We supply toys to a large retail group that reopens our prices every year. For next season it wants a caged mini quadcopter with a camera, for children and beginners to fly indoors and in calm air outdoors.

1. Volume is 200,000 a year. This is a cheap product: parts cost and assembly time matter more than refinement.
2. Ready to fly, it must fit a space of 155 x 155 x 52 mm and weigh no more than 60 g.
3. It must hover for six minutes on a charge, at about 11 W from a 3.7 V supply. Full thrust must be at least 1.6 times its weight.
4. It must charge within 90 minutes from our existing USB lead, which gives 4.2 V and 0.3 A through a two-pole plug of 1.25 mm pitch.
5. No flat wall, floor or ceiling may touch a turning propeller.
6. It must survive a 1 m drop on a hard floor, and 30 N pressed up or down on any one motor.
7. The camera looks forward and records 1280 x 720 pictures on a removable microSD card. Nothing of the craft may stand within 20 degrees of its line of sight.
8. It must answer our 2.4 GHz handset at 25 m, and stop its rotors if contact is lost or a rotor is blocked.
9. The pilot must be able to tell front from rear in dim light, and see from above that it is on.
10. It is used dry, in air up to 35 °C.
11. Toy rules apply: the battery may be reached only with a tool, but must be renewable. Customers must be able to change a propeller by hand.

---

**What has to be lifted, and by what**

I set myself 50 g, to leave room under the 60 g limit for leads and surprises. Each rotor then carries 0.05 x 9.81 / 4 = 0.12 N. Heights below are above the floor; the body's own datum lies 1.8 mm higher.

The 155 mm space limits the propellers. With a 5 mm gap and a thin guard, the largest that fits is about 70 mm, with the tips almost touching. I compare it with 57 mm at a motor pitch of 69 mm. A 57 mm disc needs an ideal 0.55 W for 0.12 N; blades this small waste more than half, so I count on 1.3 W at the shaft at about 17,500 rpm, which is 0.7 mN m. The 70 mm propeller would save about a fifth of the power, but it turns slower and asks for about 0.86 mN m. A 7 x 20 mm coreless motor is rated for 0.9. I take 57 mm, which leaves torque in hand and 12 mm between neighbouring tips.

Brushless motors would be more efficient, but four of them need 24 transistors. Brushed ones need four. At this price the brushed motor wins, and it drives the propeller directly, without gears.

At 13,000 rpm a volt and about 0.93 ohm, hover takes 17,500 / 13,000 + 1.1 x 0.93 = 2.4 V at 1.1 A. That is 2.6 W a motor and 10.4 W for four. Controller, radio and camera add 0.3 A and the lamps about 0.1 A, together 1.5 W. So the craft draws about 11.9 W, or 3.2 A, and six minutes use 0.32 Ah. A 250 mAh pack would be flat too soon; I choose 350 mAh, 38 x 20 x 6.5 mm. Leads and board components come on top: at 53 g the motors take 10.4 x (53 / 50)^1.5 = 11.3 W, the craft 12.8 W, and six minutes the whole 0.35 Ah.

Each motor is limited to 2.8 A, its 2 mN m peak. Four take 11.2 A, and electronics and lamps bring this to 11.6 A, inside the pack's 35 x 0.35 = 12.25 A. The battery plug is rated for 9 A lasting and 15 A peak.

**A guard that weighs almost nothing**

Closed ducts are the obvious guard. Four of them, 70 mm across, 10 mm high and 1 mm thick, hold about 2.2 cm³ each and would weigh 10 g together. That is a fifth of the whole craft. I use an open cage instead, moulded in one piece of PA6: four hoops of 1.5 mm rod joined by straight links, an arch from nose to tail, and eight struts down to collars on the motor pods. It weighs about 3 g.

The propellers reach 63 mm from the middle and the hoops 69.7 mm, so a wall meets the cage first. Overhead, a straight line from the top of the arch to a corner of the hoops passes 2.5 mm above the propeller hubs. At blade height the gap to the nearest post is more than 4 mm.

PA6 bends where ABS would crack, and the struts must spring past the pods at assembly. Each collar wraps 212 degrees of its cup, and two barbs snap into slots. The price is that such thin rods give in a knock.

**Two shells and four thin arms**

The body is two ABS shells with 1 mm walls. The upper one carries the motors. Each can is pushed up into a sleeve, where four crush ribs grip it, until it meets the cap. When a child pulls off a propeller, the cap holds the can. A cup on the lower shell stops it from dropping.

Thirty newtons on a pod bend the arm. Two loose half-shells are weak, so they must work as one tube. A screw 28 mm from the middle closes each arm. A second one further out would block the wires: the waist is 6.6 mm wide, about 4.6 inside, and a screw's boss takes 3.1, so that the motor's two 0.55 mm leads no longer pass side by side. Instead, a rib in the upper arm carries two tenons, 1 mm thick, which are pressed into the lower arm. The wires run beside it. I estimate that the tenons yield at about 45 N on the pod, which must be tested.

The upper shell is moulded without slides, because the sleeve's windows run out through its top and the air slots through the seam. It is painted, with seats and tenons masked. The lower shell needs two slides, one for the lens and one for the openings in the left flank.

**Camera low, battery under the floor of the electronics**

A lens high in the nose, 27 mm up, would see the cage's front link 10 degrees above its axis. At 15 mm the link stands about 25 degrees above it. So the camera goes low, in a belly under the body, in front of the battery.

The pack slides in from the rear. A door underneath would take 38 x 20 mm out of a floor 29 mm wide. A screwed cover under the tail stops the pack and houses its plug; with the cover off, 5 mm of the pack stand out for the fingers. A foam pad, squeezed from 2 to 1.4 mm, keeps it from rattling.

Flight and camera electronics on one level would need 71 mm end to end, and the body is 57 mm long. I stack two boards, 3.7 mm apart. The flight board hangs in the upper shell. The camera board is heat-staked on a cradle over the battery, with the card socket beneath it, and a film insulates that socket from the pack.

In a closed shell the boards would reach about 85 °C after a flight, which is their limit. So each flank of the upper shell has four air slots beside them, 1.6 mm wide and about 4.5 mm high. They may weaken the shell, which the drop and the 30 N test must show.

The slide switch in the tail joins the pack either to the electronics or to the charging socket. It carries only 0.3 A against its rating of 0.5 A, since the motors hang directly on the battery. A wire aerial a quarter wave long, about 31 mm, curves through the nose.

White lamps in front, red ones behind and paler front propellers show direction. Two light pipes in the crown show that the craft is on.

**Making and putting together**

At 200,000 a year every shaped plastic piece is injection moulded: PP propellers in two hands, PC light covers and pipes, TPE feet. Pad and film are die-cut.

The flight board, lights and motors go into the upturned upper shell, and their leads are plugged in. The lower shell takes charging socket, cradle and camera. Once the charging lead and the link between the two boards are plugged in, six screws close the halves. Feet, cage and propellers follow without tools, then card, battery and cover.

The motors come in two hands, told apart by lead colour. A motor in the wrong sleeve harms nothing, but the craft won't fly, so every one is run before packing.

**Check against the brief**

- Cost: not costed; parts and assembly time must be worked out before release.
- Size: met, 139.4 x 139.4 x 45.6 mm in a space of 155 x 155 x 52 mm.
- Mass: met by estimate, 50 g plus a few grams of leads and board components, of the 60 g allowed; to be weighed.
- Hover: missed by estimate. At 50 g, six minutes take 0.32 of 0.35 Ah, at 53 g all of it; to be tested, also with an aged pack. Power: missed by estimate, 12.8 W against about 11.
- Thrust: (24,000 / 17,500)² = 1.9 times a weight of 50 g, or 1.8 times 53 g, with the full 3.7 V at the motors. It falls as the pack empties; to be tested.
- Charging: 0.35 / 0.3 gives 70 of the 90 minutes, and the final taper adds to that; to be tested. The socket has two poles at 1.25 mm pitch, like the lead's plug; their fit must be tried.
- Flat surfaces: missed until a flight test shows otherwise. The undeformed cage keeps them off, but its rods give in a knock.
- 1 m drop: about 0.5 J; to be tested. The cage rods are the weak spot.
- 30 N on a motor: to be tested.
- Line of sight: met, about 25 degrees where 20 are asked. Picture size and microSD card: met by the bought camera, which gives 1280 x 720, and socket.
- Radio reach, and the stops on lost contact or a blocked rotor: to be tested.
- Lights: provided; visibility to be tested.
- 35 °C: to be tested. Without the air slots I estimate the boards at about 85 °C after a flight, which is their limit, and the motors also warm their ABS sleeves. That leaves no margin, with the pack just below. What the slots gain isn't known, so boards, sleeves and pack must be measured in 35 °C air before release.
- Battery behind a tool: met, two screws. Renewable: met, it unplugs and slides out. Propellers: pressed on and pulled off by hand; the grip is to be tested.

**To be done next**

The model that follows has neither of these yet, and both hold up its release.

1. Reshape the propeller blades until the motors hover 53 g on 9.5 W, so that the craft takes 11 W and 0.30 Ah. Blades this small may not get there; if tests fall short, ask the buyer whether the craft may draw more than 11 W, and a larger pack charge for longer.
2. Thicken the cage's hoops, links and arch if a blade touches wall or ceiling; this adds weight. The struts stay thin, to spring past the pods.

design.py (build123d, millimetres) builds the pieces and their assembly, and ends with product, the parts list, where each made piece names the folder of its shop programs. Its other words: bodies: what moves as one, the first standing still; joins: how the copies of a body hold; joints: a tree, each at 0 in the pose drawn; holds_by: the pair that keeps a setting, or hand, or load; flexible: thin and springy; stops: copies that meet at the end of a range; cables: drawn only; order: each copy with the way it comes from, and how far; show: about six seconds of the product at work; set: formed after fitting; yearly: how many are made in a year; spec: the ratings, loads, sizes and flows of such a product; drives: what moves each axis; balances: it walks, flies, swims or balances. Part 1 of 2:

FILE: design.py
"""Caged camera quadcopter. X is forward, Y left, Z up; heights count from the body's datum, which the feet hold just above the floor."""

import functools
import math

from build123d import *


# Rotors
ROTOR_XY = 34.5
POD = ROTOR_XY * math.sqrt(2)  # from the middle to each motor, along its arm
ARMS = {"front left": 45, "rear left": 135, "rear right": 225, "front right": 315}
MOTOR_D, MOTOR_L, MOTOR_Z = 7, 20, 5.3  # 0720 coreless motor
SHAFT_D, SHAFT_OUT = 1, 5.6
PROP_Z, HUB_D, HUB_H, BLADE_Z = 26.7, 3.7, 8.7, 4.5
PROP_BORE, PROP_GRIP, RIB_D = 1.12, 0.82, 0.6  # three crush ribs in the bore grip the shaft
CAMBER = 0.04
DIMPLE_D, DIMPLE_H = 1.4, 0.15  # in the hub's tip, round the gate
BLADE_ROWS = [  # radius, chord, pitch angle, thickness
    (1, 2.6, 30, 1.2), (4, 4.6, 29, 1.1), (8, 6.9, 24, 1), (12, 8.1, 19, 0.9), (16, 8.5, 15, 0.85),
    (20, 8.1, 12, 0.8), (24, 6.8, 10, 0.8), (26.6, 5, 9, 0.8), (28, 3, 9, 0.8), (28.5, 1.5, 9, 0.75)]
BLADE_ANGLES = {"front left": 137, "rear left": 54, "rear right": 135, "front right": 53}

# Skin. The seam between the shells lies on a sphere; the crown is a dome that flows into the four arms.
WALL, DRAFT = 1, 0.8
ROOT = 0.45  # bosses, sleeves and cups end this deep in the wall
SEAM_Z, SEAM_R = 18.4, 330
CROWN_X, CROWN_Z = -3, 29.8
CROWN_FRONT_R, CROWN_REAR_R, CROWN_SIDE_R = 84, 54, 27
ARM_TOP_Z, ARM_RISE, ARM_CROWN_R, VISOR_RISE = 19, 1, 6, 2.3
KEEL_Z, KEEL_RISE, KEEL_INSET, KEEL_TUCK = 12.7, 0.7, 2.1, 1.1
ARM_ROWS = [  # along the arm, half width, how far the shoulder stands in
    (36, 3.3, 0.9), (40, 3.3, 0.9), (43, 3.9, 1), (46, 5.6, 1.2), (49, 6, 1.2), (52, 5.8, 1.2), (55, 5.1, 1.4), (58, 4.4, 1.5)]
FRONT_ROWS = [  # along the ridge; seam x, y and shoulder inset toward the nose; the same toward the flank
    (0, 29, 0, 3.4, 0, 17.2, 2.2), (6, 28.3, 4, 3.4, 4, 17.2, 2.2), (12, 26.3, 8, 3.2, 8, 17.2, 2.2),
    (17.5, 24.3, 11, 2.6, 11.5, 17, 1.9), (22.5, 23.3, 13.8, 2.2, 13, 18, 1.4), (27, 23.5, 16.2, 1.7, 16.3, 21.5, 1),
    (31.5, 25.1, 19.6, 1.1, 19.9, 24.7, 0.9)]
REAR_ROWS = [  # the same toward the tail
    (0, 28.5, 0, 2.5, 0, 17.2, 2.2), (6, 28.5, 4, 2.5, 4, 17.2, 2.2), (11.5, 27.5, 8, 2.5, 7, 17.2, 2.2),
    (16.5, 24.5, 11.5, 2.5, 9.5, 17.1, 1.9), (21.5, 21.5, 13.5, 2, 11.8, 18, 1.4), (26.5, 22, 16.2, 1.3, 15.9, 21.4, 1),
    (31.5, 24.7, 19.9, 0.9, 19.9, 24.7, 0.9)]

# Pods, in the arm's frame: x outward from the motor's axis
SLEEVE_D, SLEEVE_TOP, CAP_HOLE = 9.2, 26.3, 4.2
MOTOR_SEAT, MOTOR_GRIP, MOTOR_CREST = 7.1, 6.9, 0.06  # four crush ribs in the seat grip the can with their narrow crests
WINDOW_W, WINDOW_R, WINDOW_CORNER, WINDOW_Z = 2.8, 3.1, 0.6, (19.7, 20.9)  # sill heights inboard and outboard
MOUTH_X, MOUTH_Z, MOUTH_LEAN = 4.1, (12.6, 14.5), 13  # the face that takes the light cover: upright, then leaning outward
CUP_D, CUP_Z, CUP_FLAT = 9.4, 0.6, 3.2
SLOT_W, SLOT_TOP = 2.4, 12
GUSSET_W, GUSSET_X = 3.8, -8.2
LUG_W, LUG_X, LUG_Z = 3, 5.5, 5.4
FOOT_L, FOOT_W, FOOT_H, FOOT_PEG = 7.8, 4.2, 2.4, 2
DATUM = Pos(0, 0, FOOT_H - CUP_Z)
COVER_ROWS = [  # x, half width, bottom, top
    (3.2, 5.8, 12.7, 21.9), (5.1, 5.5, 12.8, 21.8), (6.8, 4.8, 13.3, 21.4), (8.4, 3.7, 14.2, 20.5),
    (9.7, 2.5, 15.2, 19.3), (10.5, 1.4, 16.1, 18.3), (10.8, 0.5, 16.8, 17.6)]
LAMP_X, LAMP_Z, LAMP_D = 6.2, 17.2, 3

# Belly
BELLY_Z, BELLY_TOP = 6.4, 15.2
BELLY_BACK = -15.3
BELLY_LOW = [(23.3, 0), (16.5, 14.7), (BELLY_BACK, 14.7)]
BELLY_HIGH = [(28, 0), (19.3, 15.2), (BELLY_BACK - 0.15, 15.2)]
BELLY_CORNERS = (7, 4.5, 1.5)
FLOOR_Z = BELLY_Z + WALL
LENS_X, LENS_Z, LENS_D, LENS_HOLE = 25.8, 13.2, 5, 4.2
LENS_L, SENSOR = 2.8, 6.6  # the camera's barrel and its square back
CARD_X, CARD_SLOT = 1, (17, 2.2, 15.5)  # length, height and level of the slot in the left flank
PORT_X, PORT_Y, PORT_Z, PORT_SIZE = -4.4, 15, 10.9, (4.3, 3.5, 3.2)  # two-pole 1.25 mm socket
PORT_PITCH, PORT_EARS = 1.25, (5.5, 2.3)  # its ears bear on the inside of the flank
EYE_X, EYE_Y, EYE_D, EYE_Z = 12.2, 10.5, 2.6, 25.1
PIPE_D = 1.6
GLUE_GAP = 0.15  # round a light or a light pipe

# Battery bay
BATTERY = (38, 20, 6.5)  # 652036 pouch, and 2 mm for its protection board
BAY_W, BAY_X = 20.6, (-21, 17.7)  # clear between the cheeks, and from the cover's shoulders to the bulkhead
BATTERY_X = BAY_X[1] - 0.2 - BATTERY[0] / 2
BULKHEAD_T, BULKHEAD_W, CHEEK_T = 1.2, 19, 1.2
PAD, PAD_AT, PAD_GAP = (18, 6, 2), (-0.5, -6.2), 1.4  # squeezed by 30%, it presses with about 7 N
PAD_NOSE = (4, 1.5)  # its rear end narrows, so that the pack meets it by degrees
DECK_Z, DECK_T, DECK_X, DECK_W = FLOOR_Z + BATTERY[2] + 0.7, 1, (-17.5, 19.9), BAY_W + 2 * CHEEK_T
DOWEL_D, DOWELS = 1.1, [(BAY_X[1] + BULKHEAD_T / 2, y) for y in (5.5, -5.5)]  # they stand on the bulkhead and locate the cradle
DECK_POSTS = [(BAY_X[1] + BULKHEAD_T / 2, y) for y in (8.5, -8.5)]  # they hold its front down, either side of the camera's ribbon
TAB_X, TAB_L = -6.4, 2  # the charging socket's backstop ends in the floor
LID_X, LID_TAIL_W, LID_Z, LID_T = (-26.9, BELLY_BACK - 0.3), 16.4, 13.1, 1.2  # the battery cover
LID_SCREWS = [(-17.6, 13.1), (-17.6, -13.1)]

# Joints of the shells
SHELL_SCREWS = [(-10.6, 12.5), (-10.6, -12.5)]
SCREW_D, PILOT_D, CLEAR_D, WELL_D, BOSS_D, LEAD_IN = 1.4, 1.1, 1.6, 3, 3.1, 0.3
SCREW_SEAT_Z = DECK_Z - 1.1
ARM_SCREW_AT, ARM_SEAT_Z, ARM_BOSS_Z = 28, 14.7, 15.8  # a screw closes each arm, where a snap would need lifters in the mould
SPIGOT = 0.6  # by which the arm's boss enters its seat
SPINE_T, SPINE_END, SPINE_Z = 1, 41, 16.4  # the rib along each upper arm
TENONS, TENON_L, TENON_Z = (33.7, 37.8), 2.8, 14.35  # its tenons are pressed into the lower arm, so that both bend as one tube
TENON_PLAY, TENON_GRIP = 0.05, 0.09  # round a tenon, and by which a crush rib bites into each side
WIRE_D, LIGHT_WIRE_D = 0.55, 0.35
CLIPS = [(ARM_SCREW_AT, BOSS_D / 2), (TENONS[0], 0.55), (40, 0.55)]  # along the arm, and the face against which a rib pinches the wires

# Boards
BOARD_T = 0.8
FLIGHT_Z = 21
AIR_SLOT_W, AIR_SLOT_TOP, AIR_SLOT_PITCH, AIR_SLOT_X = 1.6, 22.5, 5, 1  # four in each flank of the upper shell, about that x
FLIGHT_OUTLINE = [(15, 10.6), (-21, 10.6), (-25, 6), (-25, -6), (-21, -10.6), (15, -10.6)]
FLIGHT_SCREWS = [(-19.2, 3.5), (-17.6, -3.5), (10, 0.6)]  # one before the battery's socket, one before the switch
FLIGHT_DOWELS, FLIGHT_POST = [(13.2, 4.6), (-15.6, 0.6)], (-24, -1)
SOCKET_X, SOCKET_Y, SOCKET, POLE_PITCH = -23.1, 3.5, (4, 5.9, 6), 2  # two-pole 2.0 mm battery socket
PLUG_GRIP, PLUG_LIP = (3.2, 5.1, 7.3), 0.4
SWITCH_X, SWITCH_Y, SWITCH = -21.6, -4.1, (4.4, 8.6, 4.7)  # SK-12D07 slide switch, worked through the tail
KNOB, SWITCH_TRAVEL, SWITCH_PITCH, SWITCH_LEGS = (6, 2, 2), 2, 2, 8.2
VIDEO_Z = 16.5
VIDEO_OUTLINE = [(15.5, 9.6), (9.6, 9.6), (9.6, 15.1), (-8.2, 15.1), (-8.2, 9.6), (-15.5, 9.6), (-15.5, -9.6), (-8.2, -9.6), (-8.2, -12.5), (15.5, -12.5)]
VIDEO_PEGS, VIDEO_POST, VIDEO_HOLE = [(-13.3, 7.6), (-13.3, -7.6), (13.4, -10.6)], (13.4, 7.6), 1.5
FLIGHT_HOLES, VIDEO_HOLES = {CLEAR_D: FLIGHT_SCREWS, DOWEL_D + 0.1: FLIGHT_DOWELS}, {VIDEO_HOLE: VIDEO_PEGS}
PEG_D, STAKE_D, STAKE_H = 1.3, 2.2, 0.4  # the pegs are heat-staked over the camera board
CARD, CARD_HOLDER = (11, 15, 0.8), (13.8, 15.9, 1.7)  # microSD card and its push-push socket
CARD_END_Y, CARD_OUT = 16.1, 1.6
FILM_T, DIE_R = 0.2, 1  # the film under the card socket, and the corners of the die-cut pieces
RIBBON_X, RIBBON_MOUTH = 10.5, 4.4  # FH12 socket for the camera's 24-way ribbon, 12.5 mm wide
GRIP = 0.04  # by which a socket pinches its plug or card
LEAD_PITCH, LEAD_SOCKET_Y = 1.2, (-2.5, 2)  # Pico-EZmate and ACH sockets: the plug is pressed in from above, and its wires leave toward -y
LEAD_PLUG_Y, MOTOR_PLUG_H, LIGHT_PLUG_H, LEAD_Z = (-2.2, 1), 1.6, 1.4, 0.85
EDGE_Y, MOTOR_SOCKET_X, LIGHT_SOCKET_X = 7.7, {1: 5.6, -1: -13.9}, {1: 0, -1: -5.6}  # under the flight board's edges, front and rear
LINK_SOCKETS, CHARGE_LEAD_SOCKET = [(-11.2, -0.8), (-11.2, 2.2)], (6.5, 12.3)  # under the flight board and on the camera board
AERIAL_PAD = (13.7, -6.6)

# Cage
RING_Z, POST_OUT, POST_SIDE = 33, 66, 21.3
HOOP_R = 34.7  # from a motor to the middle of its hoop
HOOP_D, ARCH_D, LINK, STRUT = 1.5, 1.6, (1.9, 1.6), (1.5, 1.8)
POST, KNEE_Z = (2.4, 2.1), 29.4
WEB = ((1.8, 1.8), (2.8, 1.7))  # reach and width at the ring and at the arch
ARCH_Z, ARCH_END_X, ARCH_END_Z, FORK_X = 43, POST_OUT - 0.3, 35.8, 13
COLLAR_D, COLLAR_T, COLLAR_Z, COLLAR_WRAP = CUP_D + 0.1, 0.8, (6.5, 12.5), 212
STRUT_ANGLE, STRUT_Z = 68, 11.6  # where the struts meet the collar
BARB = 0.5

LOW = (Align.CENTER, Align.CENTER, Align.MIN)
HIGH = (Align.CENTER, Align.CENTER, Align.MAX)


def tan(degrees):
    return math.tan(math.radians(degrees))


def pods():
    return PolarLocations(POD, 4, start_angle=45)


def pod(arm):
    return Rot(0, 0, ARMS[arm]) * Pos(POD, 0, 0)


def quadrant(arm):
    """The signs of an arm's x and y."""
    return (1 if "front" in arm else -1), (1 if "left" in arm else -1)


def pillars(places, d, z0, z1, draft=DRAFT):
    """Round pillars, d across at z0, that widen toward z1."""
    wide = d / 2 + abs(z1 - z0) * tan(draft)
    return [Solid.make_cone(d / 2, wide, abs(z1 - z0), Plane((x, y, z0), z_dir=(0, 0, z1 - z0))) if draft
            else Solid.make_cylinder(d / 2, abs(z1 - z0), Plane((x, y, min(z0, z1)))) for x, y in places]


def lead_ins(places, d, z, way=1):
    """Funnels at the mouths of holes of that size, which run from z upward (way 1) or downward."""
    return [Solid.make_cone(d / 2 + LEAD_IN, d / 2 - 0.1, 2 * LEAD_IN, Plane((x, y, z - way * 0.1), z_dir=(0, 0, way))) for x, y in places]


def dowels(places, z, length):
    """Locating pins with tapered tips; a negative length hangs them from z."""
    r, way = DOWEL_D / 2, math.copysign(1, length)
    pin = turned((0, -way * 0.1), (r, -way * 0.1), (r, length - way * 0.5), (r - 0.2, length), (0, length))
    return [pin.moved(Pos(x, y, z)) for x, y in places]


def ease(value, start, end):
    t = min(max((value - start) / (end - start), 0), 1)
    return t * t * (3 - 2 * t)


def on_arm(x, y):
    return (abs(x) + abs(y)) / math.sqrt(2), abs(abs(x) - abs(y)) / math.sqrt(2)


def seam_z(x, y):
    return SEAM_Z - SEAM_R + math.sqrt(SEAM_R**2 - x * x - y * y)


def top_z(x, y, blend=1.5):
    """The crown: the body's dome, blended into the backs of the arms, which rise to a visor at each pod."""
    along, across = on_arm(x, y)
    dome = CROWN_Z - (x - CROWN_X) ** 2 / (2 * (CROWN_FRONT_R if x > CROWN_X else CROWN_REAR_R)) - y * y / (2 * CROWN_SIDE_R)
    back = ARM_TOP_Z + ARM_RISE * ease(along, 42, 18) + VISOR_RISE * ease(along, POD, POD + 6) - across**2 / (2 * ARM_CROWN_R)
    return blend * math.log(math.exp(dome / blend) + math.exp(back / blend))


def keel_z(x, y):
    """The underside: it rises from each pod to the arm's waist and runs level into the belly."""
    along, across = on_arm(x, y)
    return KEEL_Z + KEEL_RISE * ease(along, 45, 33) * ease(across, 12, 6)


def row_at(rows, t):
    """A smooth (cubic B-spline) run through the rows, square to the plane of symmetry where it starts."""
    ridge, x0, y0, inset0, x1, y1, inset1 = rows[1]
    rows = [(-ridge, x0, -y0, inset0, -x1, y1, inset1), *rows]
    i = min(int(t), len(rows) - 4)
    f = t - i
    weights = ((1 - f) ** 3, 3 * f**3 - 6 * f * f + 4, -3 * f**3 + 3 * f * f + 3 * f + 1, f**3)
    return [sum(w * v for w, v in zip(weights, column)) / 6 for column in zip(*rows[i:i + 4])]


def profile(rows, t, end, column, side, depth):
    """Control points of one half section, from the ridge over the shoulder to the seam, depth under the skin."""
    row, ahead = row_at(rows, t), row_at(rows, t + 0.01)
    ridge, rim = Vector(end * row[0], row[0]) / math.sqrt(2), Vector(end * row[column], row[column + 1])
    inward = (ridge - rim).normalized()
    square = inward.cross((Vector(end * ahead[column], ahead[column + 1]) - rim).normalized()).length
    tuck = KEEL_TUCK * ease(row[0], 8, 17) * ease(row[0], 31, 22)  # the underside draws in at the arm's root
    height, inset = (top_z, row[column + 2]) if side > 0 else (keel_z, KEEL_INSET + tuck)

    def under_skin(p):
        slope = math.hypot(height(p.X + 0.01, p.Y) - height(p.X - 0.01, p.Y), height(p.X, p.Y + 0.01) - height(p.X, p.Y - 0.01)) / 0.02
        return Vector(p.X, p.Y, height(p.X, p.Y) - side * depth * math.hypot(1, slope))

    rim += inward * (1.06 * depth / square)
    shoulder = rim + inward * inset * (1 - 0.25 * depth)
    run = (ridge - shoulder).length
    brow = shoulder + inward * (3 * run / (run + 5))
    foot, corner = rim + Vector(0, 0, seam_z(rim.X, rim.Y)), under_skin(shoulder)
    waist = foot + (corner - foot) * 0.6 - inward * (0.15 * (shoulder - rim).length)
    return [under_skin(ridge + (brow - ridge) * f) for f in (0, 0.15, 0.45, 0.75, 1)] + [corner, waist, foot]


def quarter(body_rows, end, side, depth, wall):
    """The faces of one quarter of a shell, lofted from the middle of the body out along an arm."""
    rows = list(body_rows)
    for along, half, inset in ARM_ROWS:
        far, near = (along + half) / math.sqrt(2), (along - half) / math.sqrt(2)
        rows.append((along, far, near, inset, near, far, inset))
    curve = lambda points: Edge.make_bspline(points, [0, 0, 0, 0, 1, 2, 3, 4, 5, 5, 5, 5], 3)
    sections = []
    for t in (i / 3 for i in range(3 * (len(rows) - 2) + 1)):
        a, b = (profile(rows, t, end, column, side, depth) for column in (1, 4))
        if wall:
            c, d = (profile(rows, t, end, column, side, depth + wall) for column in (1, 4))
            back = [Edge.make_line(b[-1], d[-1]), curve(d[::-1]), curve(c), Edge.make_line(c[-1], a[-1])]
        else:
            skirt = [Vector(p.X, p.Y, SEAM_Z - side * 8) for p in (b[-1], a[0], a[-1])]
            back = [Edge.make_line(p, q) for p, q in zip([b[-1], *skirt], [*skirt, a[-1]])]
        sections.append(Wire([curve(a[::-1]), curve(b), *back]))
    return [*Shell.make_loft(sections).faces(), Face(sections[-1])]


@functools.cache
def skin(side, depth=0, wall=0):
    """The upper (side 1) or lower (-1) skin as a wall; without a wall, all that lies deeper than depth."""
    faces = quarter(FRONT_ROWS, 1, side, depth, wall) + quarter(REAR_ROWS, -1, side, depth, wall)
    solid = Solid(Shell(faces + [face.mirror(Plane.XZ) for face in faces]))
    return solid if solid.volume > 0 else Solid(solid.wrapped.Reversed())


def mouth_x(z):
    return MOUTH_X + (z - MOUTH_Z[1]) * tan(MOUTH_LEAN)


@functools.cache
def beyond_mouth():
    """The end of a pod that the light cover takes over."""
    with BuildPart() as wedge:
        with BuildSketch(Plane.XZ):
            Polygon((MOUTH_X + 0.05, MOUTH_Z[0]), (12, MOUTH_Z[0]), (12, 24), (mouth_x(24), 24), (MOUTH_X, MOUTH_Z[1]), align=None)
        extrude(amount=7, both=True)
    return wedge.part


@functools.cache
def sleeve_windows():
    """Four windows that show the motor and let the sleeve give; they run out through the cap, so need no slides."""
    with BuildPart() as windows:
        for angle, sill in ((135, WINDOW_Z[0]), (225, WINDOW_Z[0]), (45, WINDOW_Z[1]), (315, WINDOW_Z[1])):
            with BuildSketch(Plane.XY.offset(sill).rotated((0, 0, angle))):
                with Locations((WINDOW_R + 1, 0)):
                    Rectangle(2, WINDOW_W)
            extrude(amount=SLEEVE_TOP + 1 - sill, taper=-DRAFT)
            fillet(windows.edges(Select.LAST).group_by(Axis.Z)[0].sort_by(SortBy.LENGTH)[:2], WINDOW_CORNER)
    return windows.part


def eye_holes():
    eyes = [(EYE_X, EYE_Y), (EYE_X, -EYE_Y)]
    return pillars(eyes, EYE_D, EYE_Z, CROWN_Z, 2) + pillars(eyes, PIPE_D + GLUE_GAP, EYE_Z - 2, EYE_Z + 0.5, 0)


def arm_screws():
    at = ARM_SCREW_AT / math.sqrt(2)
    return [(x, y) for x in (at, -at) for y in (at, -at)]


@functools.cache
def knob_slot():
    """The notch in the tail through which the switch is worked; it is open to the seam."""
    with BuildPart() as slot:
        with BuildSketch(Plane.XY.offset(FLIGHT_Z - (SWITCH[2] - KNOB[2]) / 2 + 0.25)):
            with Locations((SWITCH_X - SWITCH[0] / 2 - 4, SWITCH_Y)):
                Rectangle(5, KNOB[1] + SWITCH_TRAVEL + 0.5)
        extrude(amount=-4, taper=-3)
    return slot.part


@functools.cache
def air_slots():
    """They cool the boards through both flanks, and are open to the seam, so need no slides."""
    with BuildPart() as slots:
        with BuildSketch(Plane.XY.offset(AIR_SLOT_TOP)):
            with Locations((AIR_SLOT_X, 0)):
                with GridLocations(AIR_SLOT_PITCH, 34, 4, 2):
                    Rectangle(AIR_SLOT_W, 5)
        extrude(amount=-6, taper=-DRAFT)
    return slots.part


@functools.cache
def arm_ribs(hand):
    """An upper arm's spine with its tenons, and the ribs that keep the wires in the lane beside it. x runs out along the arm; hand picks the lane."""
    roof = ARM_TOP_Z + 3
    with BuildPart() as ribs:
        with BuildSketch(Plane.XZ):
            Polygon((ARM_SCREW_AT, SPINE_Z + 0.2), (SPINE_END, SPINE_Z - 0.2), (SPINE_END + 0.1, roof), (ARM_SCREW_AT, roof), align=None)
            for along in TENONS:
                with Locations((along, TENON_Z)):
                    Rectangle(TENON_L, SPINE_Z + 0.5 - TENON_Z, align=(Align.CENTER, Align.MIN))
        extrude(amount=SPINE_T, both=True)
        with BuildSketch(Plane.YZ):
            root = SPINE_T / 2 + (roof + 1 - TENON_Z) * tan(0.55)
            Polygon((-SPINE_T / 2, TENON_Z), (SPINE_T / 2, TENON_Z), (root, roof + 1), (-root, roof + 1), align=None)
        extrude(amount=POD, mode=Mode.INTERSECT)
        chamfer(ribs.edges().group_by(Axis.Z)[0], LEAD_IN)
        for along, face in CLIPS:
            with BuildSketch(Plane.XY.offset(seam_z(along, 0) + 0.15)):
                with Locations((along, -hand * (face + 2 * WIRE_D + 2))):
                    Rectangle(0.9, 4)
            extrude(amount=roof - seam_z(along, 0), taper=-0.55)
    return ribs.part


@functools.cache
def make_upper_shell():
    boss_z, board_top, roof = DECK_Z + DECK_T, FLIGHT_Z + BOARD_T, CROWN_Z + 1
    with BuildPart() as bosses:
        add(pillars(SHELL_SCREWS, BOSS_D, boss_z, roof))
        add(pillars(DECK_POSTS, 1.6, boss_z, roof))
        add(pillars(FLIGHT_SCREWS, BOSS_D, board_top, roof))
        add(pillars([*FLIGHT_DOWELS, FLIGHT_POST], 1.7, board_top, roof))
        add(dowels(FLIGHT_DOWELS, board_top, -BOARD_T - 0.5))
        add(pillars([(EYE_X, EYE_Y), (EYE_X, -EYE_Y)], EYE_D + 1.8, EYE_Z - WALL, roof))
        add(pillars(arm_screws(), BOSS_D, ARM_BOSS_Z, roof))
        add([arm_ribs(math.prod(quadrant(arm))).moved(Rot(0, 0, angle)) for arm, angle in ARMS.items()])
        add(skin(1, ROOT), mode=Mode.INTERSECT)
    with BuildPart() as sleeve:
        with BuildSketch(Plane.XZ):
            with BuildLine():
                r = SLEEVE_D / 2
                Polyline((r + 0.4, 18), (r + 0.5, 16), (0, 16), (0, SLEEVE_TOP), (r - 0.4, SLEEVE_TOP), (r - 0.1, SLEEVE_TOP - 0.3), (r, 20))
                ThreePointArc((r, 20), (r + 0.12, 19), (r + 0.4, 18))
            make_face()
        revolve()
    with BuildPart() as sleeves:
        with pods():
            add(sleeve.part)
        add(skin(1, ROOT), mode=Mode.SUBTRACT)
    r, grip, top = MOTOR_SEAT / 2, MOTOR_GRIP / 2, MOTOR_Z + MOTOR_L
    with BuildPart() as rib:  # it has a ramp, and no draft where it grips
        with BuildSketch(Plane.XZ):
            Polygon((r + 0.3, top - 5), (r + 0.3, top + 0.2), (grip, top + 0.2), (grip, top - 3.5), align=None)
        extrude(amount=RIB_D / 2, both=True)
        with BuildSketch(Plane.XY.offset(top + 1)):  # a V, so that the crest gives and the cap is not stretched
            Polygon((grip - MOTOR_CREST / 2, 0), (grip + 1 - MOTOR_CREST / 2, -1), (grip + 1 - MOTOR_CREST / 2, 1), align=None)
        extrude(amount=-7, mode=Mode.INTERSECT)
    with BuildPart() as bore:
        with BuildSketch(Plane.XZ):
            Polygon((0, 16), (r + 0.25, 16), (r + 0.2, 19), (r + 0.08, 19.5), (r, top),
                    (CAP_HOLE / 2 + 0.1, top), (CAP_HOLE / 2, top + 0.5), (CAP_HOLE / 2 + 0.2, top + 2), (0, top + 2), align=None)
        revolve()
        with PolarLocations(0, 4):
            add(rib.part, mode=Mode.SUBTRACT)
    with BuildPart() as shell:
        add(skin(1, 0, WALL))
        add([*bosses.solids(), *sleeves.solids()])
        with pods():
            add([bore.part, beyond_mouth()], mode=Mode.SUBTRACT)
            add(sleeve_windows(), mode=Mode.SUBTRACT)
        pilots = [pillars([place], PILOT_D - 0.1, top_z(*place) - 1.3 * WALL, boss_z - 1, 0.55)[0] for place in SHELL_SCREWS]
        pilots += [pillars([place], PILOT_D - 0.08, top_z(*place) - 1.3 * WALL, board_top - 1, 0.6)[0] for place in FLIGHT_SCREWS]
        pilots += [pillars([place], PILOT_D - 0.05, top_z(*place) - 1.05 * WALL, ARM_BOSS_Z - 1, 0.6)[0] for place in arm_screws()]
        add([*pilots, *eye_holes(), knob_slot(), air_slots()], mode=Mode.SUBTRACT)
        for places, z in ((SHELL_SCREWS, boss_z), (FLIGHT_SCREWS, board_top), (arm_screws(), ARM_BOSS_Z)):
            add(lead_ins(places, PILOT_D, z), mode=Mode.SUBTRACT)
    return shell.part


@functools.cache
def belly(depth=0):
    """The box under the body that holds battery and camera, or what lies deeper in it than depth."""
    with BuildPart() as box:
        for z in (BELLY_Z + depth, BELLY_TOP + depth):
            f = (z - BELLY_Z) / (BELLY_TOP - BELLY_Z)
            half = [(a + (c - a) * f, b + (d - b) * f) for (a, b), (c, d) in zip(BELLY_LOW, BELLY_HIGH)]
            with BuildSketch(Plane.XY.offset(z)) as plan:
                Polygon(*half, *((x, -y) for x, y in half[:0:-1]), align=None)
                for corner, radius in zip(half, BELLY_CORNERS):
                    fillet([v for v in plan.vertices() if math.dist((v.X, abs(v.Y)), corner) < 0.01], radius)
                if depth:
                    offset(amount=-1.04 * depth)
        loft(ruled=True)
        if not depth:
            fillet(box.edges().group_by(Axis.Z)[0], 0.6)
    return box.part


@functools.cache
def cup_reliefs():
    """Flats at the foot of a cup, and the slots above them into which the cage's collar snaps."""
    with BuildPart() as reliefs:
        with BuildSketch(Plane((0, 0.06 - CUP_FLAT, 0), x_dir=(1, 0, 0), z_dir=(0, -1, -tan(DRAFT)))):
            Polygon((-4, 0), (4, 0), (4, MOTOR_Z - 0.1), (SLOT_W / 2 + 0.08, MOTOR_Z - 0.1), (SLOT_W / 2, SLOT_TOP),
                    (-SLOT_W / 2, SLOT_TOP), (-SLOT_W / 2 - 0.08, MOTOR_Z - 0.1), (-4, MOTOR_Z - 0.1), align=None)
        extrude(amount=2)
        mirror(about=Plane.XZ)
    return reliefs.part


@functools.cache
def cup_room(depth=0):
    """The motor's seat, and the way of its leads under it and up through the gusset; depth grows it into the wall."""
    with BuildPart() as room:
        with BuildSketch(Plane.XZ):
            r, floor = MOTOR_D / 2 + depth, CUP_Z + WALL - depth
            Polygon((0, floor), (2.2 + depth, floor), (2.3 + depth, MOTOR_Z - depth), (r + 0.06, MOTOR_Z - depth),
                    (r + 0.14, KEEL_Z + 0.4), (r + 0.3, KEEL_Z + 1.6), (0, KEEL_Z + 1.6), align=None)
        revolve()
        with BuildSketch(Plane.XY.offset(floor)):
            with Locations((-2, 0)):
                Rectangle(2.9 + 2 * depth, GUSSET_W - 2.2 + 2 * depth)
        with BuildSketch(Plane.XY.offset(KEEL_Z + 1.6)):
            with Locations((GUSSET_X / 2, 0)):
                Rectangle(-GUSSET_X - 1.2 + 2 * depth, GUSSET_W - 1.9 + 2 * depth)
        loft()
    return room.part


@functools.cache
def over_lug(depth=0):
    """Above the collar's lug the cup's wall leans the other way, as the core forms it."""
    with BuildPart() as strip:
        with BuildSketch(Plane.XY.offset(COLLAR_Z[0] - depth)):
            with Locations((4, 0)):
                Rectangle(5, LUG_W + 0.1)
        extrude(amount=8, taper=-DRAFT)
        add(pillars([(0, 0)], CUP_D - 0.45 - 2 * depth, COLLAR_Z[0] + 9, LUG_Z), mode=Mode.SUBTRACT)
    return strip.part


def screw_wells():
    wells = []
    for places, seat in ((SHELL_SCREWS, SCREW_SEAT_Z), (arm_screws(), ARM_SEAT_Z)):
        wells += pillars(places, WELL_D - 0.1, seat, BELLY_Z - 1) + pillars(places, CLEAR_D, seat - 1, seat + 2, 0)
    return wells


def bay(start, end, bottom=FLOOR_Z):
    """The battery's room, from start to end along x."""
    with BuildPart() as way:
        with BuildSketch(Plane.YZ.offset(start)):
            Polygon((-BAY_W / 2, bottom), (BAY_W / 2, bottom), (BAY_W / 2 + 0.1, DECK_Z + 0.1), (-BAY_W / 2 - 0.1, DECK_Z + 0.1), align=None)
        extrude(amount=end - start)
    return way.part


@functools.cache
def bay_mouth():
    """The battery's way in, through the belly's back and under the tail."""
    return bay(-32, BELLY_BACK + 1.5 * WALL)


@functools.cache
def mortises():
    """The sockets for an arm's tenons, each with a lead-in and two crush ribs. x runs out along the arm."""
    floor, half = TENON_Z - 0.15, SPINE_T / 2 + TENON_PLAY
    with BuildPart() as pockets:
        with Locations(*((along, 0, floor) for along in TENONS)):
            Box(TENON_L + 2 * TENON_PLAY, 2 * half, ARM_BOSS_Z + 0.5 - floor, align=LOW)
            with GridLocations(0, SPINE_T - 2 * TENON_GRIP + RIB_D, 1, 2):
                rise = ARM_BOSS_Z - floor
                add(turned((0, -0.2), (RIB_D / 2, -0.2), (RIB_D / 2, rise - 0.4), (0.2, rise), (0, rise)), mode=Mode.SUBTRACT)
    return pockets.part


def tab_slot():
    """The slot in the floor that steadies the cradle's backstop."""
    with BuildPart() as slot:
        with Locations((TAB_X, (BAY_W + CHEEK_T) / 2, FLOOR_Z + 0.5)):
            Box(TAB_L + 0.3, CHEEK_T + 0.1, WALL + 1, align=HIGH)
    return slot.part


@functools.cache
def flank_openings():
    """The card slot and the charging port in the left flank."""
    with BuildPart() as openings:
        with BuildSketch(Plane.XZ.offset(-13.6)):
            with Locations((CARD_X, CARD_SLOT[2])):
                RectangleRounded(*CARD_SLOT[:2], 0.4)
        extrude(amount=-5, taper=-DRAFT)
        with BuildSketch(Plane.XZ.offset(-13.6)):
            with Locations((PORT_X, PORT_Z)):
                Rectangle(PORT_SIZE[0] + 0.25, PORT_SIZE[2] + 0.25)
        extrude(amount=-5, taper=-DRAFT)
    return openings.part


@functools.cache
def lens_opening():
    with BuildPart() as opening:
        with BuildSketch(Plane.XY.offset(LENS_Z)):
            Polygon((LENS_X - 0.3, 0), (LENS_X + 5, 0), (LENS_X + 5, 2.9), (LENS_X + 1, 2.7),
                    (LENS_X + 0.5, LENS_HOLE / 2), (LENS_X - 0.3, LENS_HOLE / 2), align=None)
        revolve(axis=Axis((0, 0, LENS_Z), (1, 0, 0)))
    return opening.part


def trough(r, top):
    """A U round the camera's axis."""
    with BuildSketch() as section:
        with BuildLine():
            ThreePointArc((-r, LENS_Z), (0, LENS_Z - r), (r, LENS_Z))
            Polyline((r, LENS_Z), (r + 0.1, top), (-r - 0.1, top), (-r, LENS_Z))
        make_face()
    return section.sketch


@functools.cache
def lens_bed(depth=0):
    """The trough into which the camera's barrel drops."""
    with BuildPart() as bed:
        with BuildSketch(Plane.YZ.offset(LENS_X + depth)):
            add(trough(LENS_D / 2 + 0.1 + depth, SEAM_Z + 1))
        extrude(amount=-3.4)
        with Locations((LENS_X - LENS_L - 1, 0, LENS_Z - SENSOR / 2)):
            Box(2.2 + 2 * depth, SENSOR + 0.2 + 2 * depth, SENSOR + 2, align=LOW)
    return bed.part


@functools.cache
def make_lower_shell():
    with BuildPart() as cup:
        with BuildSketch(Plane.XZ) as section:
            Polygon((0, CUP_Z), (CUP_D / 2 - 0.18, CUP_Z), (CUP_D / 2, KEEL_Z + 0.9), (0, KEEL_Z + 0.9), align=None)
            fillet(section.vertices().sort_by_distance((CUP_D / 2, CUP_Z, 0))[0], 0.9)
        revolve()
        with BuildSketch(Plane.XY.offset(CUP_Z + 0.6)):
            with Locations((-3, 0)):
                RectangleRounded(3.2, GUSSET_W - 0.2, 0.5)
        with BuildSketch(Plane.XY.offset(KEEL_Z + 0.9)):
            with Locations((GUSSET_X / 2 - 1, 0)):
                RectangleRounded(-GUSSET_X - 1.6, GUSSET_W + 0.1, 0.5)
        loft()
        add(over_lug(), mode=Mode.SUBTRACT)
        with BuildSketch(Plane.XY.offset(COLLAR_Z[0])):  # the lug that carries the cage's collar
            with Locations((LUG_X - 0.8, 0)):
                Rectangle(1.6, LUG_W)
        extrude(amount=LUG_Z - COLLAR_Z[0], taper=3)
    with BuildPart() as hanging:
        add(belly())
        with BuildSketch(Plane((LENS_X + 0.8, 0, 0), x_dir=(0, 1, 0), z_dir=(1, 0, -tan(DRAFT)))):  # the lens's hood
            add(trough(LENS_D / 2 + 0.05 + WALL, LENS_Z + 2.8))
        extrude(amount=-5)
        with pods():
            add(cup.part)
        add(skin(-1, ROOT), mode=Mode.SUBTRACT)
    with BuildPart() as fittings:
        add(pillars(SHELL_SCREWS, WELL_D + 1.7, DECK_Z, BELLY_Z))
        add(bay(*BAY_X, BELLY_Z - 1), mode=Mode.SUBTRACT)
        with BuildSketch(Plane.XY.offset(DECK_Z)):  # the flat bulkhead that stops the battery, and the rib that braces it
            with Locations((BAY_X[1] + BULKHEAD_T / 2, 0)):
                Rectangle(BULKHEAD_T, BULKHEAD_W)
                Rectangle(LENS_X - LENS_L - 2.2 - BAY_X[1] - BULKHEAD_T / 2, WALL, align=(Align.MIN, Align.CENTER))
        extrude(amount=BELLY_Z - DECK_Z, taper=-0.55)
        with Locations((LENS_X - 3.5, 0, BELLY_Z)):  # the camera's seat
            Box(5, 1.4, LENS_Z - SENSOR / 2 - BELLY_Z, align=LOW)
        with Locations((PORT_X, 13.5, BELLY_Z)):  # the charging socket's seat
            Box(1, 4, PORT_Z - PORT_SIZE[2] / 2 - BELLY_Z, align=LOW)
        add(belly(ROOT), mode=Mode.INTERSECT)
        add(dowels(DOWELS, DECK_Z, DECK_T + 0.8))
    with BuildPart() as arm_seats:
        add(pillars(arm_screws(), WELL_D + 1.8, ARM_BOSS_Z + SPIGOT, KEEL_Z))
        with BuildSketch(Plane.XY.offset(ARM_BOSS_Z)):  # the block that holds the mortises
            with PolarLocations(0, 4, start_angle=45):
                with Locations((TENONS[1] + TENON_L / 2 + WALL, 0)):
                    Rectangle(TENONS[1] + TENON_L / 2 + WALL - ARM_SCREW_AT - 0.5, 12, align=(Align.MAX, Align.CENTER))
        extrude(amount=KEEL_Z - ARM_BOSS_Z, taper=-DRAFT)
        add(skin(-1, ROOT), mode=Mode.INTERSECT)
    with BuildPart() as shell:
        add(skin(-1, 0, WALL))
        add(hanging.solids())
        add([belly(WALL), lens_bed(), bay_mouth()], mode=Mode.SUBTRACT)
        add([*fittings.solids(), *arm_seats.solids(), *pillars(LID_SCREWS, BOSS_D - 0.2, LID_Z + 3.5, LID_Z)])
        with pods():
            add([cup_room(), beyond_mouth()], mode=Mode.SUBTRACT)
            add([cup_reliefs(), *pillars([(0, 0)], FOOT_PEG, CUP_Z - 1, CUP_Z + WALL + 0.5, 0)], mode=Mode.SUBTRACT)
        with PolarLocations(0, 4, start_angle=45):
            add(mortises(), mode=Mode.SUBTRACT)
        add(pillars(arm_screws(), BOSS_D + 0.1, ARM_BOSS_Z, ARM_BOSS_Z + SPIGOT + 0.2, 12), mode=Mode.SUBTRACT)
        add([*screw_wells(), flank_openings(), lens_opening(), tab_slot(), *pillars(LID_SCREWS, PILOT_D - 0.05, LID_Z + 4, LID_Z - 1, 0.6)], mode=Mode.SUBTRACT)
        add(lead_ins(LID_SCREWS, PILOT_D, LID_Z), mode=Mode.SUBTRACT)
    return shell.part


def lid_room(depth, top):
    """The battery cover's stepped body up to top, or what lies deeper in it than depth; its front is open."""
    front, shoulder, back = LID_X[1] + 2 * bool(depth), BAY_X[0] - LID_T + depth, LID_X[0] + depth
    wide, narrow, floor = BAY_W / 2 + LID_T - depth, LID_TAIL_W / 2 - depth, BELLY_Z + depth * WALL / LID_T
    half = [(front, wide), (shoulder, wide), (shoulder, narrow), (back, narrow)]
    with BuildPart() as room:
        with BuildSketch(Plane.XY.offset(floor)) as plan:
            Polygon(*half, *((x, -y) for x, y in half[::-1]), align=None)
            for corner, radius in zip(half[1:], (1.6 - depth, 0.4 + depth, 2.4 - depth)):
                fillet([v for v in plan.vertices() if math.dist((v.X, abs(v.Y)), corner) < 0.01], radius)
        extrude(amount=top - floor, taper=-0.6)
    return room.part


@functools.cache
def make_battery_cover():
    """A cup under the tail. Its shoulders stop the battery, its tail houses plug and leads, and its raised rim enters the bay's mouth."""
    with BuildPart() as lid:
        add(lid_room(0, DECK_Z))
        fillet([e for e in lid.edges().group_by(Axis.Z)[0] if e.center().X < LID_X[1] - 0.1], 0.3)
        with Locations((0, 0, LID_Z)):
            with Locations((BAY_X[0] - 0.1, 0)):
                Box(10, 30, 3, align=(Align.MIN, Align.CENTER, Align.MIN), mode=Mode.SUBTRACT)
            with GridLocations(0, BAY_W - 0.2 + 4, 1, 2):
                Box(60, 4, 3, align=LOW, mode=Mode.SUBTRACT)
        with BuildSketch(Plane.XY.offset(LID_Z - WALL)):  # ears
            with Locations(*LID_SCREWS):
                Circle(1.7)
            with Locations((LID_SCREWS[0][0], 0)):
                Rectangle(3.4, 2 * LID_SCREWS[0][1])
            with Locations(*LID_SCREWS):
                Circle(CLEAR_D / 2, mode=Mode.SUBTRACT)
        extrude(amount=WALL)
        add(lid_room(LID_T, DECK_Z + 1), mode=Mode.SUBTRACT)
    return lid.part


def arch_z(x):
    radius = (POST_OUT**2 + (ARCH_Z - ARCH_END_Z) ** 2) / (2 * (ARCH_Z - ARCH_END_Z))
    return ARCH_Z - radius + math.sqrt(radius**2 - x * x)


def arch_y(x):
    radius = ((POST_OUT - FORK_X) ** 2 + POST_SIDE**2) / (2 * POST_SIDE)
    return radius - math.sqrt(radius**2 - max(abs(x) - FORK_X, 0) ** 2)


def hoop_line():
    tip = ROTOR_XY + HOOP_R / math.sqrt(2)
    return Edge.make_three_point_arc((POST_OUT, POST_SIDE, RING_Z), (tip, tip, RING_Z), (POST_SIDE, POST_OUT, RING_Z))


def strut_ends(side):
    """From the collar up to the knee of a post, on the front left pod: side -1 toward the nose, 1 toward the flank."""
    foot = Vector(COLLAR_D / 2 + 0.1, 0, STRUT_Z).rotate(Axis.Z, 45 + side * STRUT_ANGLE) + Vector(ROTOR_XY, ROTOR_XY)
    return foot, Vector(POST_SIDE, POST_OUT, KNEE_Z) if side > 0 else Vector(POST_OUT, POST_SIDE, KNEE_Z)


def collar_bore(grow=0):
    return pillars([(0, 0)], COLLAR_D - 0.16 + 2 * grow, COLLAR_Z[0] - 0.5, COLLAR_Z[1] + 2)[0]


@functools.cache
def make_cage():
    with BuildPart() as collar:
        add(pillars([(0, 0)], COLLAR_D + 2 * COLLAR_T - 0.15, *COLLAR_Z))
        with BuildSketch():
            reach = Vector(12, 0).rotate(Axis.Z, COLLAR_WRAP / 2)
            Polygon((0, 0), (reach.X, -reach.Y), (12, -12), (12, 12), (reach.X, reach.Y), align=None)
        extrude(amount=20, mode=Mode.INTERSECT)
    with BuildPart() as barbs:
        with BuildSketch(Plane.XY.offset(COLLAR_Z[0])):
            r, catch = COLLAR_D / 2, SLOT_W / 2 - 0.1
            Polygon((catch, r + 0.2), (-0.9, r + 0.2), (-0.9, r - 0.2), (0.3, r - 0.2 - BARB), (catch, r - 0.2 - BARB), align=None)
            mirror(about=Plane.XZ)
        extrude(amount=SLOT_TOP - 0.25 - COLLAR_Z[0], taper=DRAFT)
    with BuildPart() as corner:
        with BuildSketch(Plane(hoop_line() @ 0, x_dir=(0, 0, 1), z_dir=hoop_line() % 0)):
            Circle(HOOP_D / 2)
        sweep(path=hoop_line())
        for side, plane, top in ((-1, Plane.XZ, ARCH_END_Z + 1.15), (1, Plane.YZ, RING_Z + 1.1)):
            foot, knee = strut_ends(side)
            with BuildSketch(plane):  # half a link
                with Locations((POST_OUT, RING_Z)):
                    SlotOverall(*LINK)
            extrude(amount=side * POST_SIDE)
            with BuildSketch(Plane(foot, x_dir=(knee - foot).cross(Vector(0, 0, 1)), z_dir=knee - foot)):
                Ellipse(STRUT[0] / 2, STRUT[1] / 2)
            extrude(amount=(knee - foot).length - 0.2)
            with BuildPart() as post:
                with BuildSketch(Plane.XY.offset(RING_Z)):
                    with Locations(Pos(knee.X, knee.Y) * Rot(0, 0, 45 + side * 10) * Pos(-0.1, 0)):
                        SlotOverall(*POST)
                waist = post.pending_faces[0]
                extrude(amount=top - RING_Z, taper=DRAFT)
                extrude(waist, amount=KNEE_Z - 1.2 - RING_Z, taper=DRAFT)
                fillet(post.edges().group_by(Axis.Z)[0] + post.edges().group_by(Axis.Z)[-1], 0.85)
        for z, size in zip((RING_Z, ARCH_END_Z + 0.3), WEB):  # the web under the arch's end
            with BuildSketch(Plane.XY.offset(z)):
                with Locations(Pos(ARCH_END_X, arch_y(ARCH_END_X)) * Rot(0, 0, 43.5)):
                    Rectangle(*size, align=(Align.MAX, Align.CENTER))
        loft()
        with Locations(pod("front left")):
            add(collar.part)
            add(collar_bore(), mode=Mode.SUBTRACT)
            add(barbs.part)
        with BuildPart():  # a quarter of the arch
            with BuildLine() as arch:
                Spline(*((x, arch_y(x), arch_z(x)) for x in (i * ARCH_END_X / 16 for i in range(17))), tangents=((1, 0, 0), (1, 0.98, -0.22)))
            with BuildSketch(Plane(arch.line @ 0, x_dir=(0, -1, 0), z_dir=(1, 0, 0))):
                Circle(ARCH_D / 2)
            sweep(path=arch.line)
            split(bisect_by=Plane.XZ, keep=Keep.BOTTOM)
        mirror(about=Plane.XZ)
        mirror(about=Plane.YZ)
    return corner.part


def blade_section(radius, chord, pitch, thickness):
    """A cambered section whose leading edge lies toward +y."""
    points = []
    for k in range(16):
        c, s = math.cos(k * math.pi / 8), math.sin(k * math.pi / 8)
        points.append((c * chord / 2, CAMBER * chord * (0.5 - c * c) + math.copysign(abs(s) ** 0.6, s) * thickness / 2))
    place = Plane((radius, 0, BLADE_Z), x_dir=(0, 1, 0), z_dir=(1, 0, 0)).location * Rot(0, 0, pitch)
    return Face(Wire([Edge.make_spline([Vector(p) for p in points], periodic=True, parameters=list(range(17)))])).moved(place)


@functools.cache
def make_anticlockwise_propeller():
    with BuildPart() as blade:
        loft([blade_section(*row) for row in BLADE_ROWS])
    with BuildPart() as propeller:
        with BuildSketch(Plane.XZ):
            with BuildLine():
                r, shoulder, depth = HUB_D / 2, BLADE_Z + 1.3, MOTOR_Z + MOTOR_L + SHAFT_OUT - PROP_Z
                Polyline((DIMPLE_D / 2, HUB_H), (DIMPLE_D / 2 - DIMPLE_H, HUB_H - DIMPLE_H), (0, HUB_H - DIMPLE_H), (0, depth), (PROP_BORE / 2, depth),
                         (PROP_BORE / 2, 0.3), (PROP_BORE / 2 + 0.2, 0), (r - 0.25, 0), (r, BLADE_Z - 1.3), (r, shoulder))
                Bezier((r, shoulder), (r, HUB_H - 1.6), (0.7 * r, HUB_H - 0.5), (DIMPLE_D / 2, HUB_H))
            make_face()
        revolve()
        with PolarLocations((PROP_GRIP + RIB_D) / 2, 3):
            add(turned((0, 0.3), (0.1, 0.3), (RIB_D / 2, 0.7), (RIB_D / 2, depth + 0.2), (0, depth + 0.2)))
        with PolarLocations(0, 2):
            add(blade.part)
    return propeller.part


@functools.cache
def make_clockwise_propeller():
    with BuildPart() as propeller:
        add(make_anticlockwise_propeller().mirror(Plane.XZ))
    return propeller.part


def cover_section(x, half, bottom, top):
    points = []
    for k in range(16):
        c, s = math.cos(k * math.pi / 8), math.sin(k * math.pi / 8)
        full = 0.9 if s > 0 else 0.75
        points.append(Vector(x, half * math.copysign(abs(round(c, 6)) ** full, c), (top + bottom + (top - bottom) * math.copysign(abs(round(s, 6)) ** full, s)) / 2))
    return Face(Wire([Edge.make_spline(points, periodic=True, parameters=list(range(17)))]))


@functools.cache
def make_light_cover():
    with BuildPart() as cover:
        loft([cover_section(*row) for row in COVER_ROWS])
        add(beyond_mouth(), mode=Mode.INTERSECT)
        with BuildSketch(Plane.YZ.offset(LAMP_X - 1)):  # two lugs guide it into the pod
            with Locations((3.3, LAMP_Z - 1.3), (-3.3, LAMP_Z - 1.3)):
                Rectangle(1, 1.4)
        extrude(amount=-1.7)
        with BuildSketch(Plane.YZ.offset(LAMP_X)):
            with Locations((0, LAMP_Z)):
                RectangleRounded(5.2, 5.2, 1.6)
        extrude(amount=-3, taper=-2, mode=Mode.SUBTRACT)
        add(lamp_bulb(LAMP_D + GLUE_GAP).moved(Pos(LAMP_X, 0, LAMP_Z)), mode=Mode.SUBTRACT)
    return cover.part


def lamp_bulb(d):
    with BuildPart() as bulb:
        with BuildSketch():
            with BuildLine():
                Polyline((1.3 + d / 2, 0), (0, 0), (0, d / 2), (1.3, d / 2))
                RadiusArc((1.3, d / 2), (1.3 + d / 2, 0), d / 2)
            make_face()
        revolve(axis=Axis.X)
    return bulb.part


def make_arm_light():
    with BuildPart() as lamp:
        add(lamp_bulb(LAMP_D))
        Cylinder(1.8, 0.7, rotation=(0, 90, 0), align=HIGH)
    return lamp.part


@functools.cache
def make_light_pipe():
    with BuildPart() as pipe:  # z = 0 bears on the boss under the eye
        Cylinder(1.5, 1, align=HIGH)
        Cylinder(PIPE_D / 2, WALL + 1.3, align=LOW)
        fillet(pipe.edges().group_by(Axis.Z)[-1], 0.5)
    return pipe.part


@functools.cache
def make_foot():
    radius = (FOOT_L**2 / 4 + FOOT_H**2) / (2 * FOOT_H)
    with BuildPart() as foot:
        with Locations((0, 0, radius)):
            Cylinder(radius, FOOT_W, rotation=(90, 0, 90))
        fillet(foot.edges().filter_by(GeomType.CIRCLE), 1.4)
        split(bisect_by=Plane.XY.offset(FOOT_H), keep=Keep.BOTTOM)
        with BuildSketch(Plane.XZ):  # a barbed peg
            r, neck = FOOT_PEG / 2, FOOT_H + WALL
            Polygon((0, FOOT_H), (r, FOOT_H), (r, neck), (r + 0.3, neck), (r + 0.3, neck + 0.3), (r - 0.2, neck + 1), (0, neck + 1), align=None)
        revolve()
    return foot.part


def pad_pocket(grow=0):
    """The recess in the deck that holds the pad, or the hump over it."""
    with BuildPart() as pocket:
        with BuildSketch(Plane.XY.offset(DECK_Z)):
            with Locations(PAD_AT):
                RectangleRounded(PAD[0] + 0.6 + 2 * grow, PAD[1] + 0.6 + 2 * grow, 0.5 + grow)
        extrude(amount=FLOOR_Z + BATTERY[2] + PAD_GAP + grow - DECK_Z, taper=2)
    return pocket.part


def card_room(depth=0):
    """The cradle is open under the card socket, but for the cheek that passes beneath it."""
    with BuildPart() as room:
        with BuildSketch(Plane.XY.offset(DECK_Z - 0.2 - depth)):
            with Locations((CARD_X, 8.2)):
                RectangleRounded(CARD_HOLDER[0] + 0.8, 20, 0.8)
        extrude(amount=3)
    return room.part

def battery_cradle(head_d, head_h):
    """The deck over the battery; the pegs that carry the camera board end in heads of that size."""
    y = (BAY_W + CHEEK_T) / 2
    with BuildPart() as cradle:
        with BuildSketch(Plane.XY.offset(DECK_Z)):
            with Locations((sum(DECK_X) / 2, 0)):
                RectangleRounded(DECK_X[1] - DECK_X[0], DECK_W, 3)
            with Locations(*SHELL_SCREWS):
                Circle(1.8)
            with Locations(VIDEO_PEGS[2]):
                Circle(1.5)
            Rectangle(60, 2 * SHELL_SCREWS[0][1] + 2.9, mode=Mode.INTERSECT)  # the ears stay clear of the belly's wall
            with Locations(*SHELL_SCREWS):
                Circle(CLEAR_D / 2, mode=Mode.SUBTRACT)
            with Locations(*DOWELS):
                Circle(DOWEL_D / 2 + 0.05, mode=Mode.SUBTRACT)
        extrude(amount=DECK_T)
        with BuildSketch(Plane.XY.offset(DECK_Z)):  # cheeks that guide the battery
            with Locations((3.2, y), (3.2, -y)):
                Rectangle(21.6, CHEEK_T)
        extrude(amount=-3, taper=0.55)
        for middle, length, bottom in ((PORT_X - 0.4, 5.6, FLOOR_Z + 0.2), (TAB_X, TAB_L, BELLY_Z + 0.1)):  # the charging socket's backstop, and its tab
            with BuildSketch(Plane.XY.offset(DECK_Z)):
                with Locations((middle, y)):
                    Rectangle(length, CHEEK_T)
            extrude(amount=bottom - DECK_Z, taper=0.55)
        add(pad_pocket(WALL))
        add([pad_pocket(), card_room()], mode=Mode.SUBTRACT)
        add([*lead_ins(SHELL_SCREWS, CLEAR_D, DECK_Z), *lead_ins(DOWELS, DOWEL_D + 0.1, DECK_Z)], mode=Mode.SUBTRACT)
        add(pillars([*VIDEO_PEGS, VIDEO_POST], 2.6, VIDEO_Z, DECK_Z + DECK_T))
        add(pillars(VIDEO_PEGS, PEG_D, VIDEO_Z, VIDEO_Z + BOARD_T, 0))
        add(pillars(VIDEO_PEGS, head_d, VIDEO_Z + BOARD_T, VIDEO_Z + BOARD_T + head_h, 0))
        chamfer(cradle.edges().group_by(Axis.Z)[-1], 0.15)
    return cradle.part


def make_battery_cradle():
    return battery_cradle(STAKE_D, STAKE_H)


def pad_outline():
    half = [(PAD[0] / 2, PAD[1] / 2), (PAD_NOSE[0] - PAD[0] / 2, PAD[1] / 2), (-PAD[0] / 2, PAD_NOSE[1])]
    return [*half, *((x, -y) for x, y in half[::-1])]


def make_battery_pad():
    with BuildPart() as pad:
        with BuildSketch() as plan:
            Polygon(*pad_outline(), align=None)
            fillet(plan.vertices(), DIE_R)
        extrude(amount=PAD[2])
    return pad.part


def make_socket_film():
    """It is stuck on the card socket's steel shell, and keeps a swollen pack off it."""
    with BuildPart() as film:
        with BuildSketch():
            RectangleRounded(*CARD_HOLDER[:2], DIE_R)
        extrude(amount=FILM_T)
    return film.part


def circuit_board(outline, holes):
    """holes: {diameter: places}."""
    with BuildPart() as board:
        with BuildSketch():
            Polygon(*outline, align=None)
            for d, places in holes.items():
                with Locations(*places):
                    Circle(d / 2, mode=Mode.SUBTRACT)
        extrude(amount=BOARD_T)
    return board.part


def make_flight_board():
    return circuit_board(FLIGHT_OUTLINE, FLIGHT_HOLES)


def make_camera_board():
    return circuit_board(VIDEO_OUTLINE, VIDEO_HOLES)


def turned(*points):
    with BuildPart() as piece:
        with BuildSketch(Plane.XZ):
            Polygon(*points, align=None)
        revolve()
    return piece.part


def make_motor_can():
    """The drawn steel can, with the tube that carries magnet and bushes."""
    r, top = MOTOR_D / 2, MOTOR_L
    return turned((r - 0.35, 0), (r, 0), (r, top - 0.3), (r - 0.3, top), (0.9, top), (0.9, 5.5), (1.2, 5.5), (1.2, top - 0.5), (r - 0.35, top - 0.5))


def make_motor_magnet():
    return turned((1.2, 6), (2.4, 6), (2.4, 17.5), (1.2, 17.5))


def make_motor_bush():
    return turned((SHAFT_D / 2 + 0.02, 0), (0.9, 0), (0.9, 1.6), (SHAFT_D / 2 + 0.02, 1.6))


def make_motor_end_cap():
    """It takes the shaft's end and carries the two brushes."""
    with BuildPart() as cap:
        add(turned((0, 0), (MOTOR_D / 2 - 0.35, 0), (MOTOR_D / 2 - 0.35, 1.5), (1.2, 1.5), (1.2, 1), (0, 1)))
        with PolarLocations(0, 2):
            with Locations((2, 1.2, 1.5)):
                Box(0.8, 0.8, 1.6, align=LOW)
            with Locations((0.7, 0.95, 2.2)):
                Box(2.6, 0.15, 0.8, align=LOW)
    return cap.part


def make_motor_rotor():
    """Shaft, commutator and cup winding."""
    r, top = SHAFT_D / 2, MOTOR_L + SHAFT_OUT
    return turned((0, 1.05), (r, 1.05), (r, 1.8), (0.85, 1.8), (0.85, 3.8), (3, 3.8), (3, 18.6), (2.55, 18.6), (2.55, 4.9),
                  (r, 4.9), (r, top - 0.15), (r - 0.15, top), (0, top))


def make_battery():
    with BuildPart() as pack:
        Box(*BATTERY, align=LOW)
        fillet(pack.edges(), 1.2)
    return pack.part


def make_battery_socket():
    """It hangs under the flight board, mouth down; a slot in its wall keys the plug."""
    with BuildPart() as socket:
        Box(*SOCKET, align=HIGH)
        with Locations((0, 0, -1.2)):
            Box(SOCKET[0] - 1, SOCKET[1] - 1, SOCKET[2], align=HIGH, mode=Mode.SUBTRACT)
            with Locations((SOCKET[0] / 2, 0, -1)):
                Box(2, 1.2, SOCKET[2], align=HIGH, mode=Mode.SUBTRACT)
            with GridLocations(0, POLE_PITCH, 1, 2):
                Cylinder(0.5, 3.6, align=HIGH)
    return socket.part


def make_battery_plug():
    """Its long grip ends in a lip for the fingers; the leads leave it sideways, at the top."""
    with BuildPart() as plug:
        with Locations((0, 0, -1.2)):
            Box(SOCKET[0] - 1, SOCKET[1] - 1 + GRIP, SOCKET[2] - 1.2, align=HIGH)
            with GridLocations(0, POLE_PITCH, 1, 2):
                Cylinder(0.5, 4, align=HIGH, mode=Mode.SUBTRACT)
            with Locations((SOCKET[0] / 2 - 0.5, 0, -1.2)):
                Box(0.9, 1.1, SOCKET[2] - 2.4, align=HIGH)
        with Locations((0, 0, -SOCKET[2])):
            Box(*PLUG_GRIP, align=HIGH)
            with Locations((0, 0, -PLUG_GRIP[2])):
                Box(PLUG_GRIP[0], PLUG_GRIP[1] + 2 * PLUG_LIP, 0.8, align=LOW)
    return plug.part


def make_switch_body():
    """It hangs under z = 0, with its window toward -x; the window's ends stop the knob."""
    with BuildPart() as body:
        Box(*SWITCH, align=HIGH)
        with Locations((0, 0, -SWITCH[2] / 2)):
            Box(SWITCH[0] - 1, SWITCH[1] - 1, SWITCH[2] - 1.6, mode=Mode.SUBTRACT)
            with Locations((-SWITCH[0] / 2, 0, 0)):
                Box(2, KNOB[1] + SWITCH_TRAVEL, KNOB[2] + 0.2, mode=Mode.SUBTRACT)
    return body.part


def make_switch_slider():
    with BuildPart() as slider:
        Box(SWITCH[0] - 1.1, SWITCH[1] - SWITCH_TRAVEL - 1.2, SWITCH[2] - 1.7)
        Box(SWITCH[0] / 2 + KNOB[0], *KNOB[1:], align=(Align.MAX, Align.CENTER, Align.CENTER))
        chamfer(slider.edges().group_by(Axis.X)[0], 0.3)
    return slider.part


def pole_places(poles):
    return [(k - (poles - 1) / 2) * LEAD_PITCH for k in range(poles)]


def plug_plan(poles, grow):
    """A lead's plug from above: a nose at one corner keys it, and its wires leave toward -y."""
    half, front, back = (poles * LEAD_PITCH + 0.8) / 2 + grow, LEAD_PLUG_Y[0] - grow, LEAD_PLUG_Y[1] + grow
    with BuildSketch() as plan:
        Polygon((-half, front), (half, front), (half, back + 0.5), (half - 0.8, back + 0.5), (half - 0.8, back), (-half, back), align=None)
    return plan.sketch


def make_lead_socket(poles, height):
    with BuildPart() as socket:
        with Locations((0, sum(LEAD_SOCKET_Y) / 2)):
            Box(poles * LEAD_PITCH + 1.8, LEAD_SOCKET_Y[1] - LEAD_SOCKET_Y[0], height - 0.1, align=LOW)
        with BuildSketch(Plane.XY.offset(0.3)):
            add(plug_plan(poles, 0))
        extrude(amount=height, mode=Mode.SUBTRACT)
        with Locations(*((x, LEAD_SOCKET_Y[0], LEAD_Z - 0.35) for x in pole_places(poles))):  # notches for the wires
            Box(0.8, 1, height, align=LOW, mode=Mode.SUBTRACT)
    return socket.part


def make_lead_plug(poles, height):
    with BuildPart() as plug:
        with BuildSketch(Plane.XY.offset(0.3)):
            add(plug_plan(poles, GRIP / 2))
        extrude(amount=height - 0.3)
    return plug.part


def make_charge_socket():
    """It is put through the flank from inside, as far as its ears; its leads leave it upward, between them."""
    with BuildPart() as socket:  # its mouth lies at y = 0
        with Locations((0, -PORT_SIZE[1] / 2, 0)):
            Box(*PORT_SIZE)
        with Locations((0, PORT_EARS[1] / 2 - PORT_SIZE[1], 0)):
            Box(*PORT_EARS, PORT_SIZE[2])
        Box(PORT_SIZE[0] - 1, 5.6, PORT_SIZE[2] - 1, mode=Mode.SUBTRACT)
        with Locations((-PORT_PITCH / 2, -2, 0), (PORT_PITCH / 2, -2, 0)):
            Box(0.3, 2.4, 0.3)
    return socket.part


def make_camera_module():
    with BuildPart() as module:  # it looks along z, with the lens's front at z = 0
        Cylinder(LENS_D / 2, LENS_L, align=HIGH)
        with Locations((0, 0, -LENS_L)):
            Box(SENSOR, SENSOR, 2, align=HIGH)
        Cone(0.8, 1.7, 0.5, align=HIGH, mode=Mode.SUBTRACT)
    return module.part


def make_card_socket():
    with BuildPart() as socket:  # it hangs under z = 0, with the card's end at y = 0
        with Locations((0, -CARD_OUT - CARD_HOLDER[1] / 2, 0)):
            Box(*CARD_HOLDER, align=HIGH)
        with Locations((0, -CARD[1] / 2, -0.6)):
            Box(CARD[0] - GRIP, *CARD[1:], align=HIGH, mode=Mode.SUBTRACT)
    return socket.part


def make_memory_card():
    with BuildPart() as card:
        with BuildSketch():
            w, l = CARD[0] / 2, CARD[1]
            Polygon((-w, 0), (-w, -l), (w - 1.3, -l), (w - 1.3, -9.9), (w, -8.6), (w, 0), align=None)
        extrude(amount=CARD[2])
    return card.part
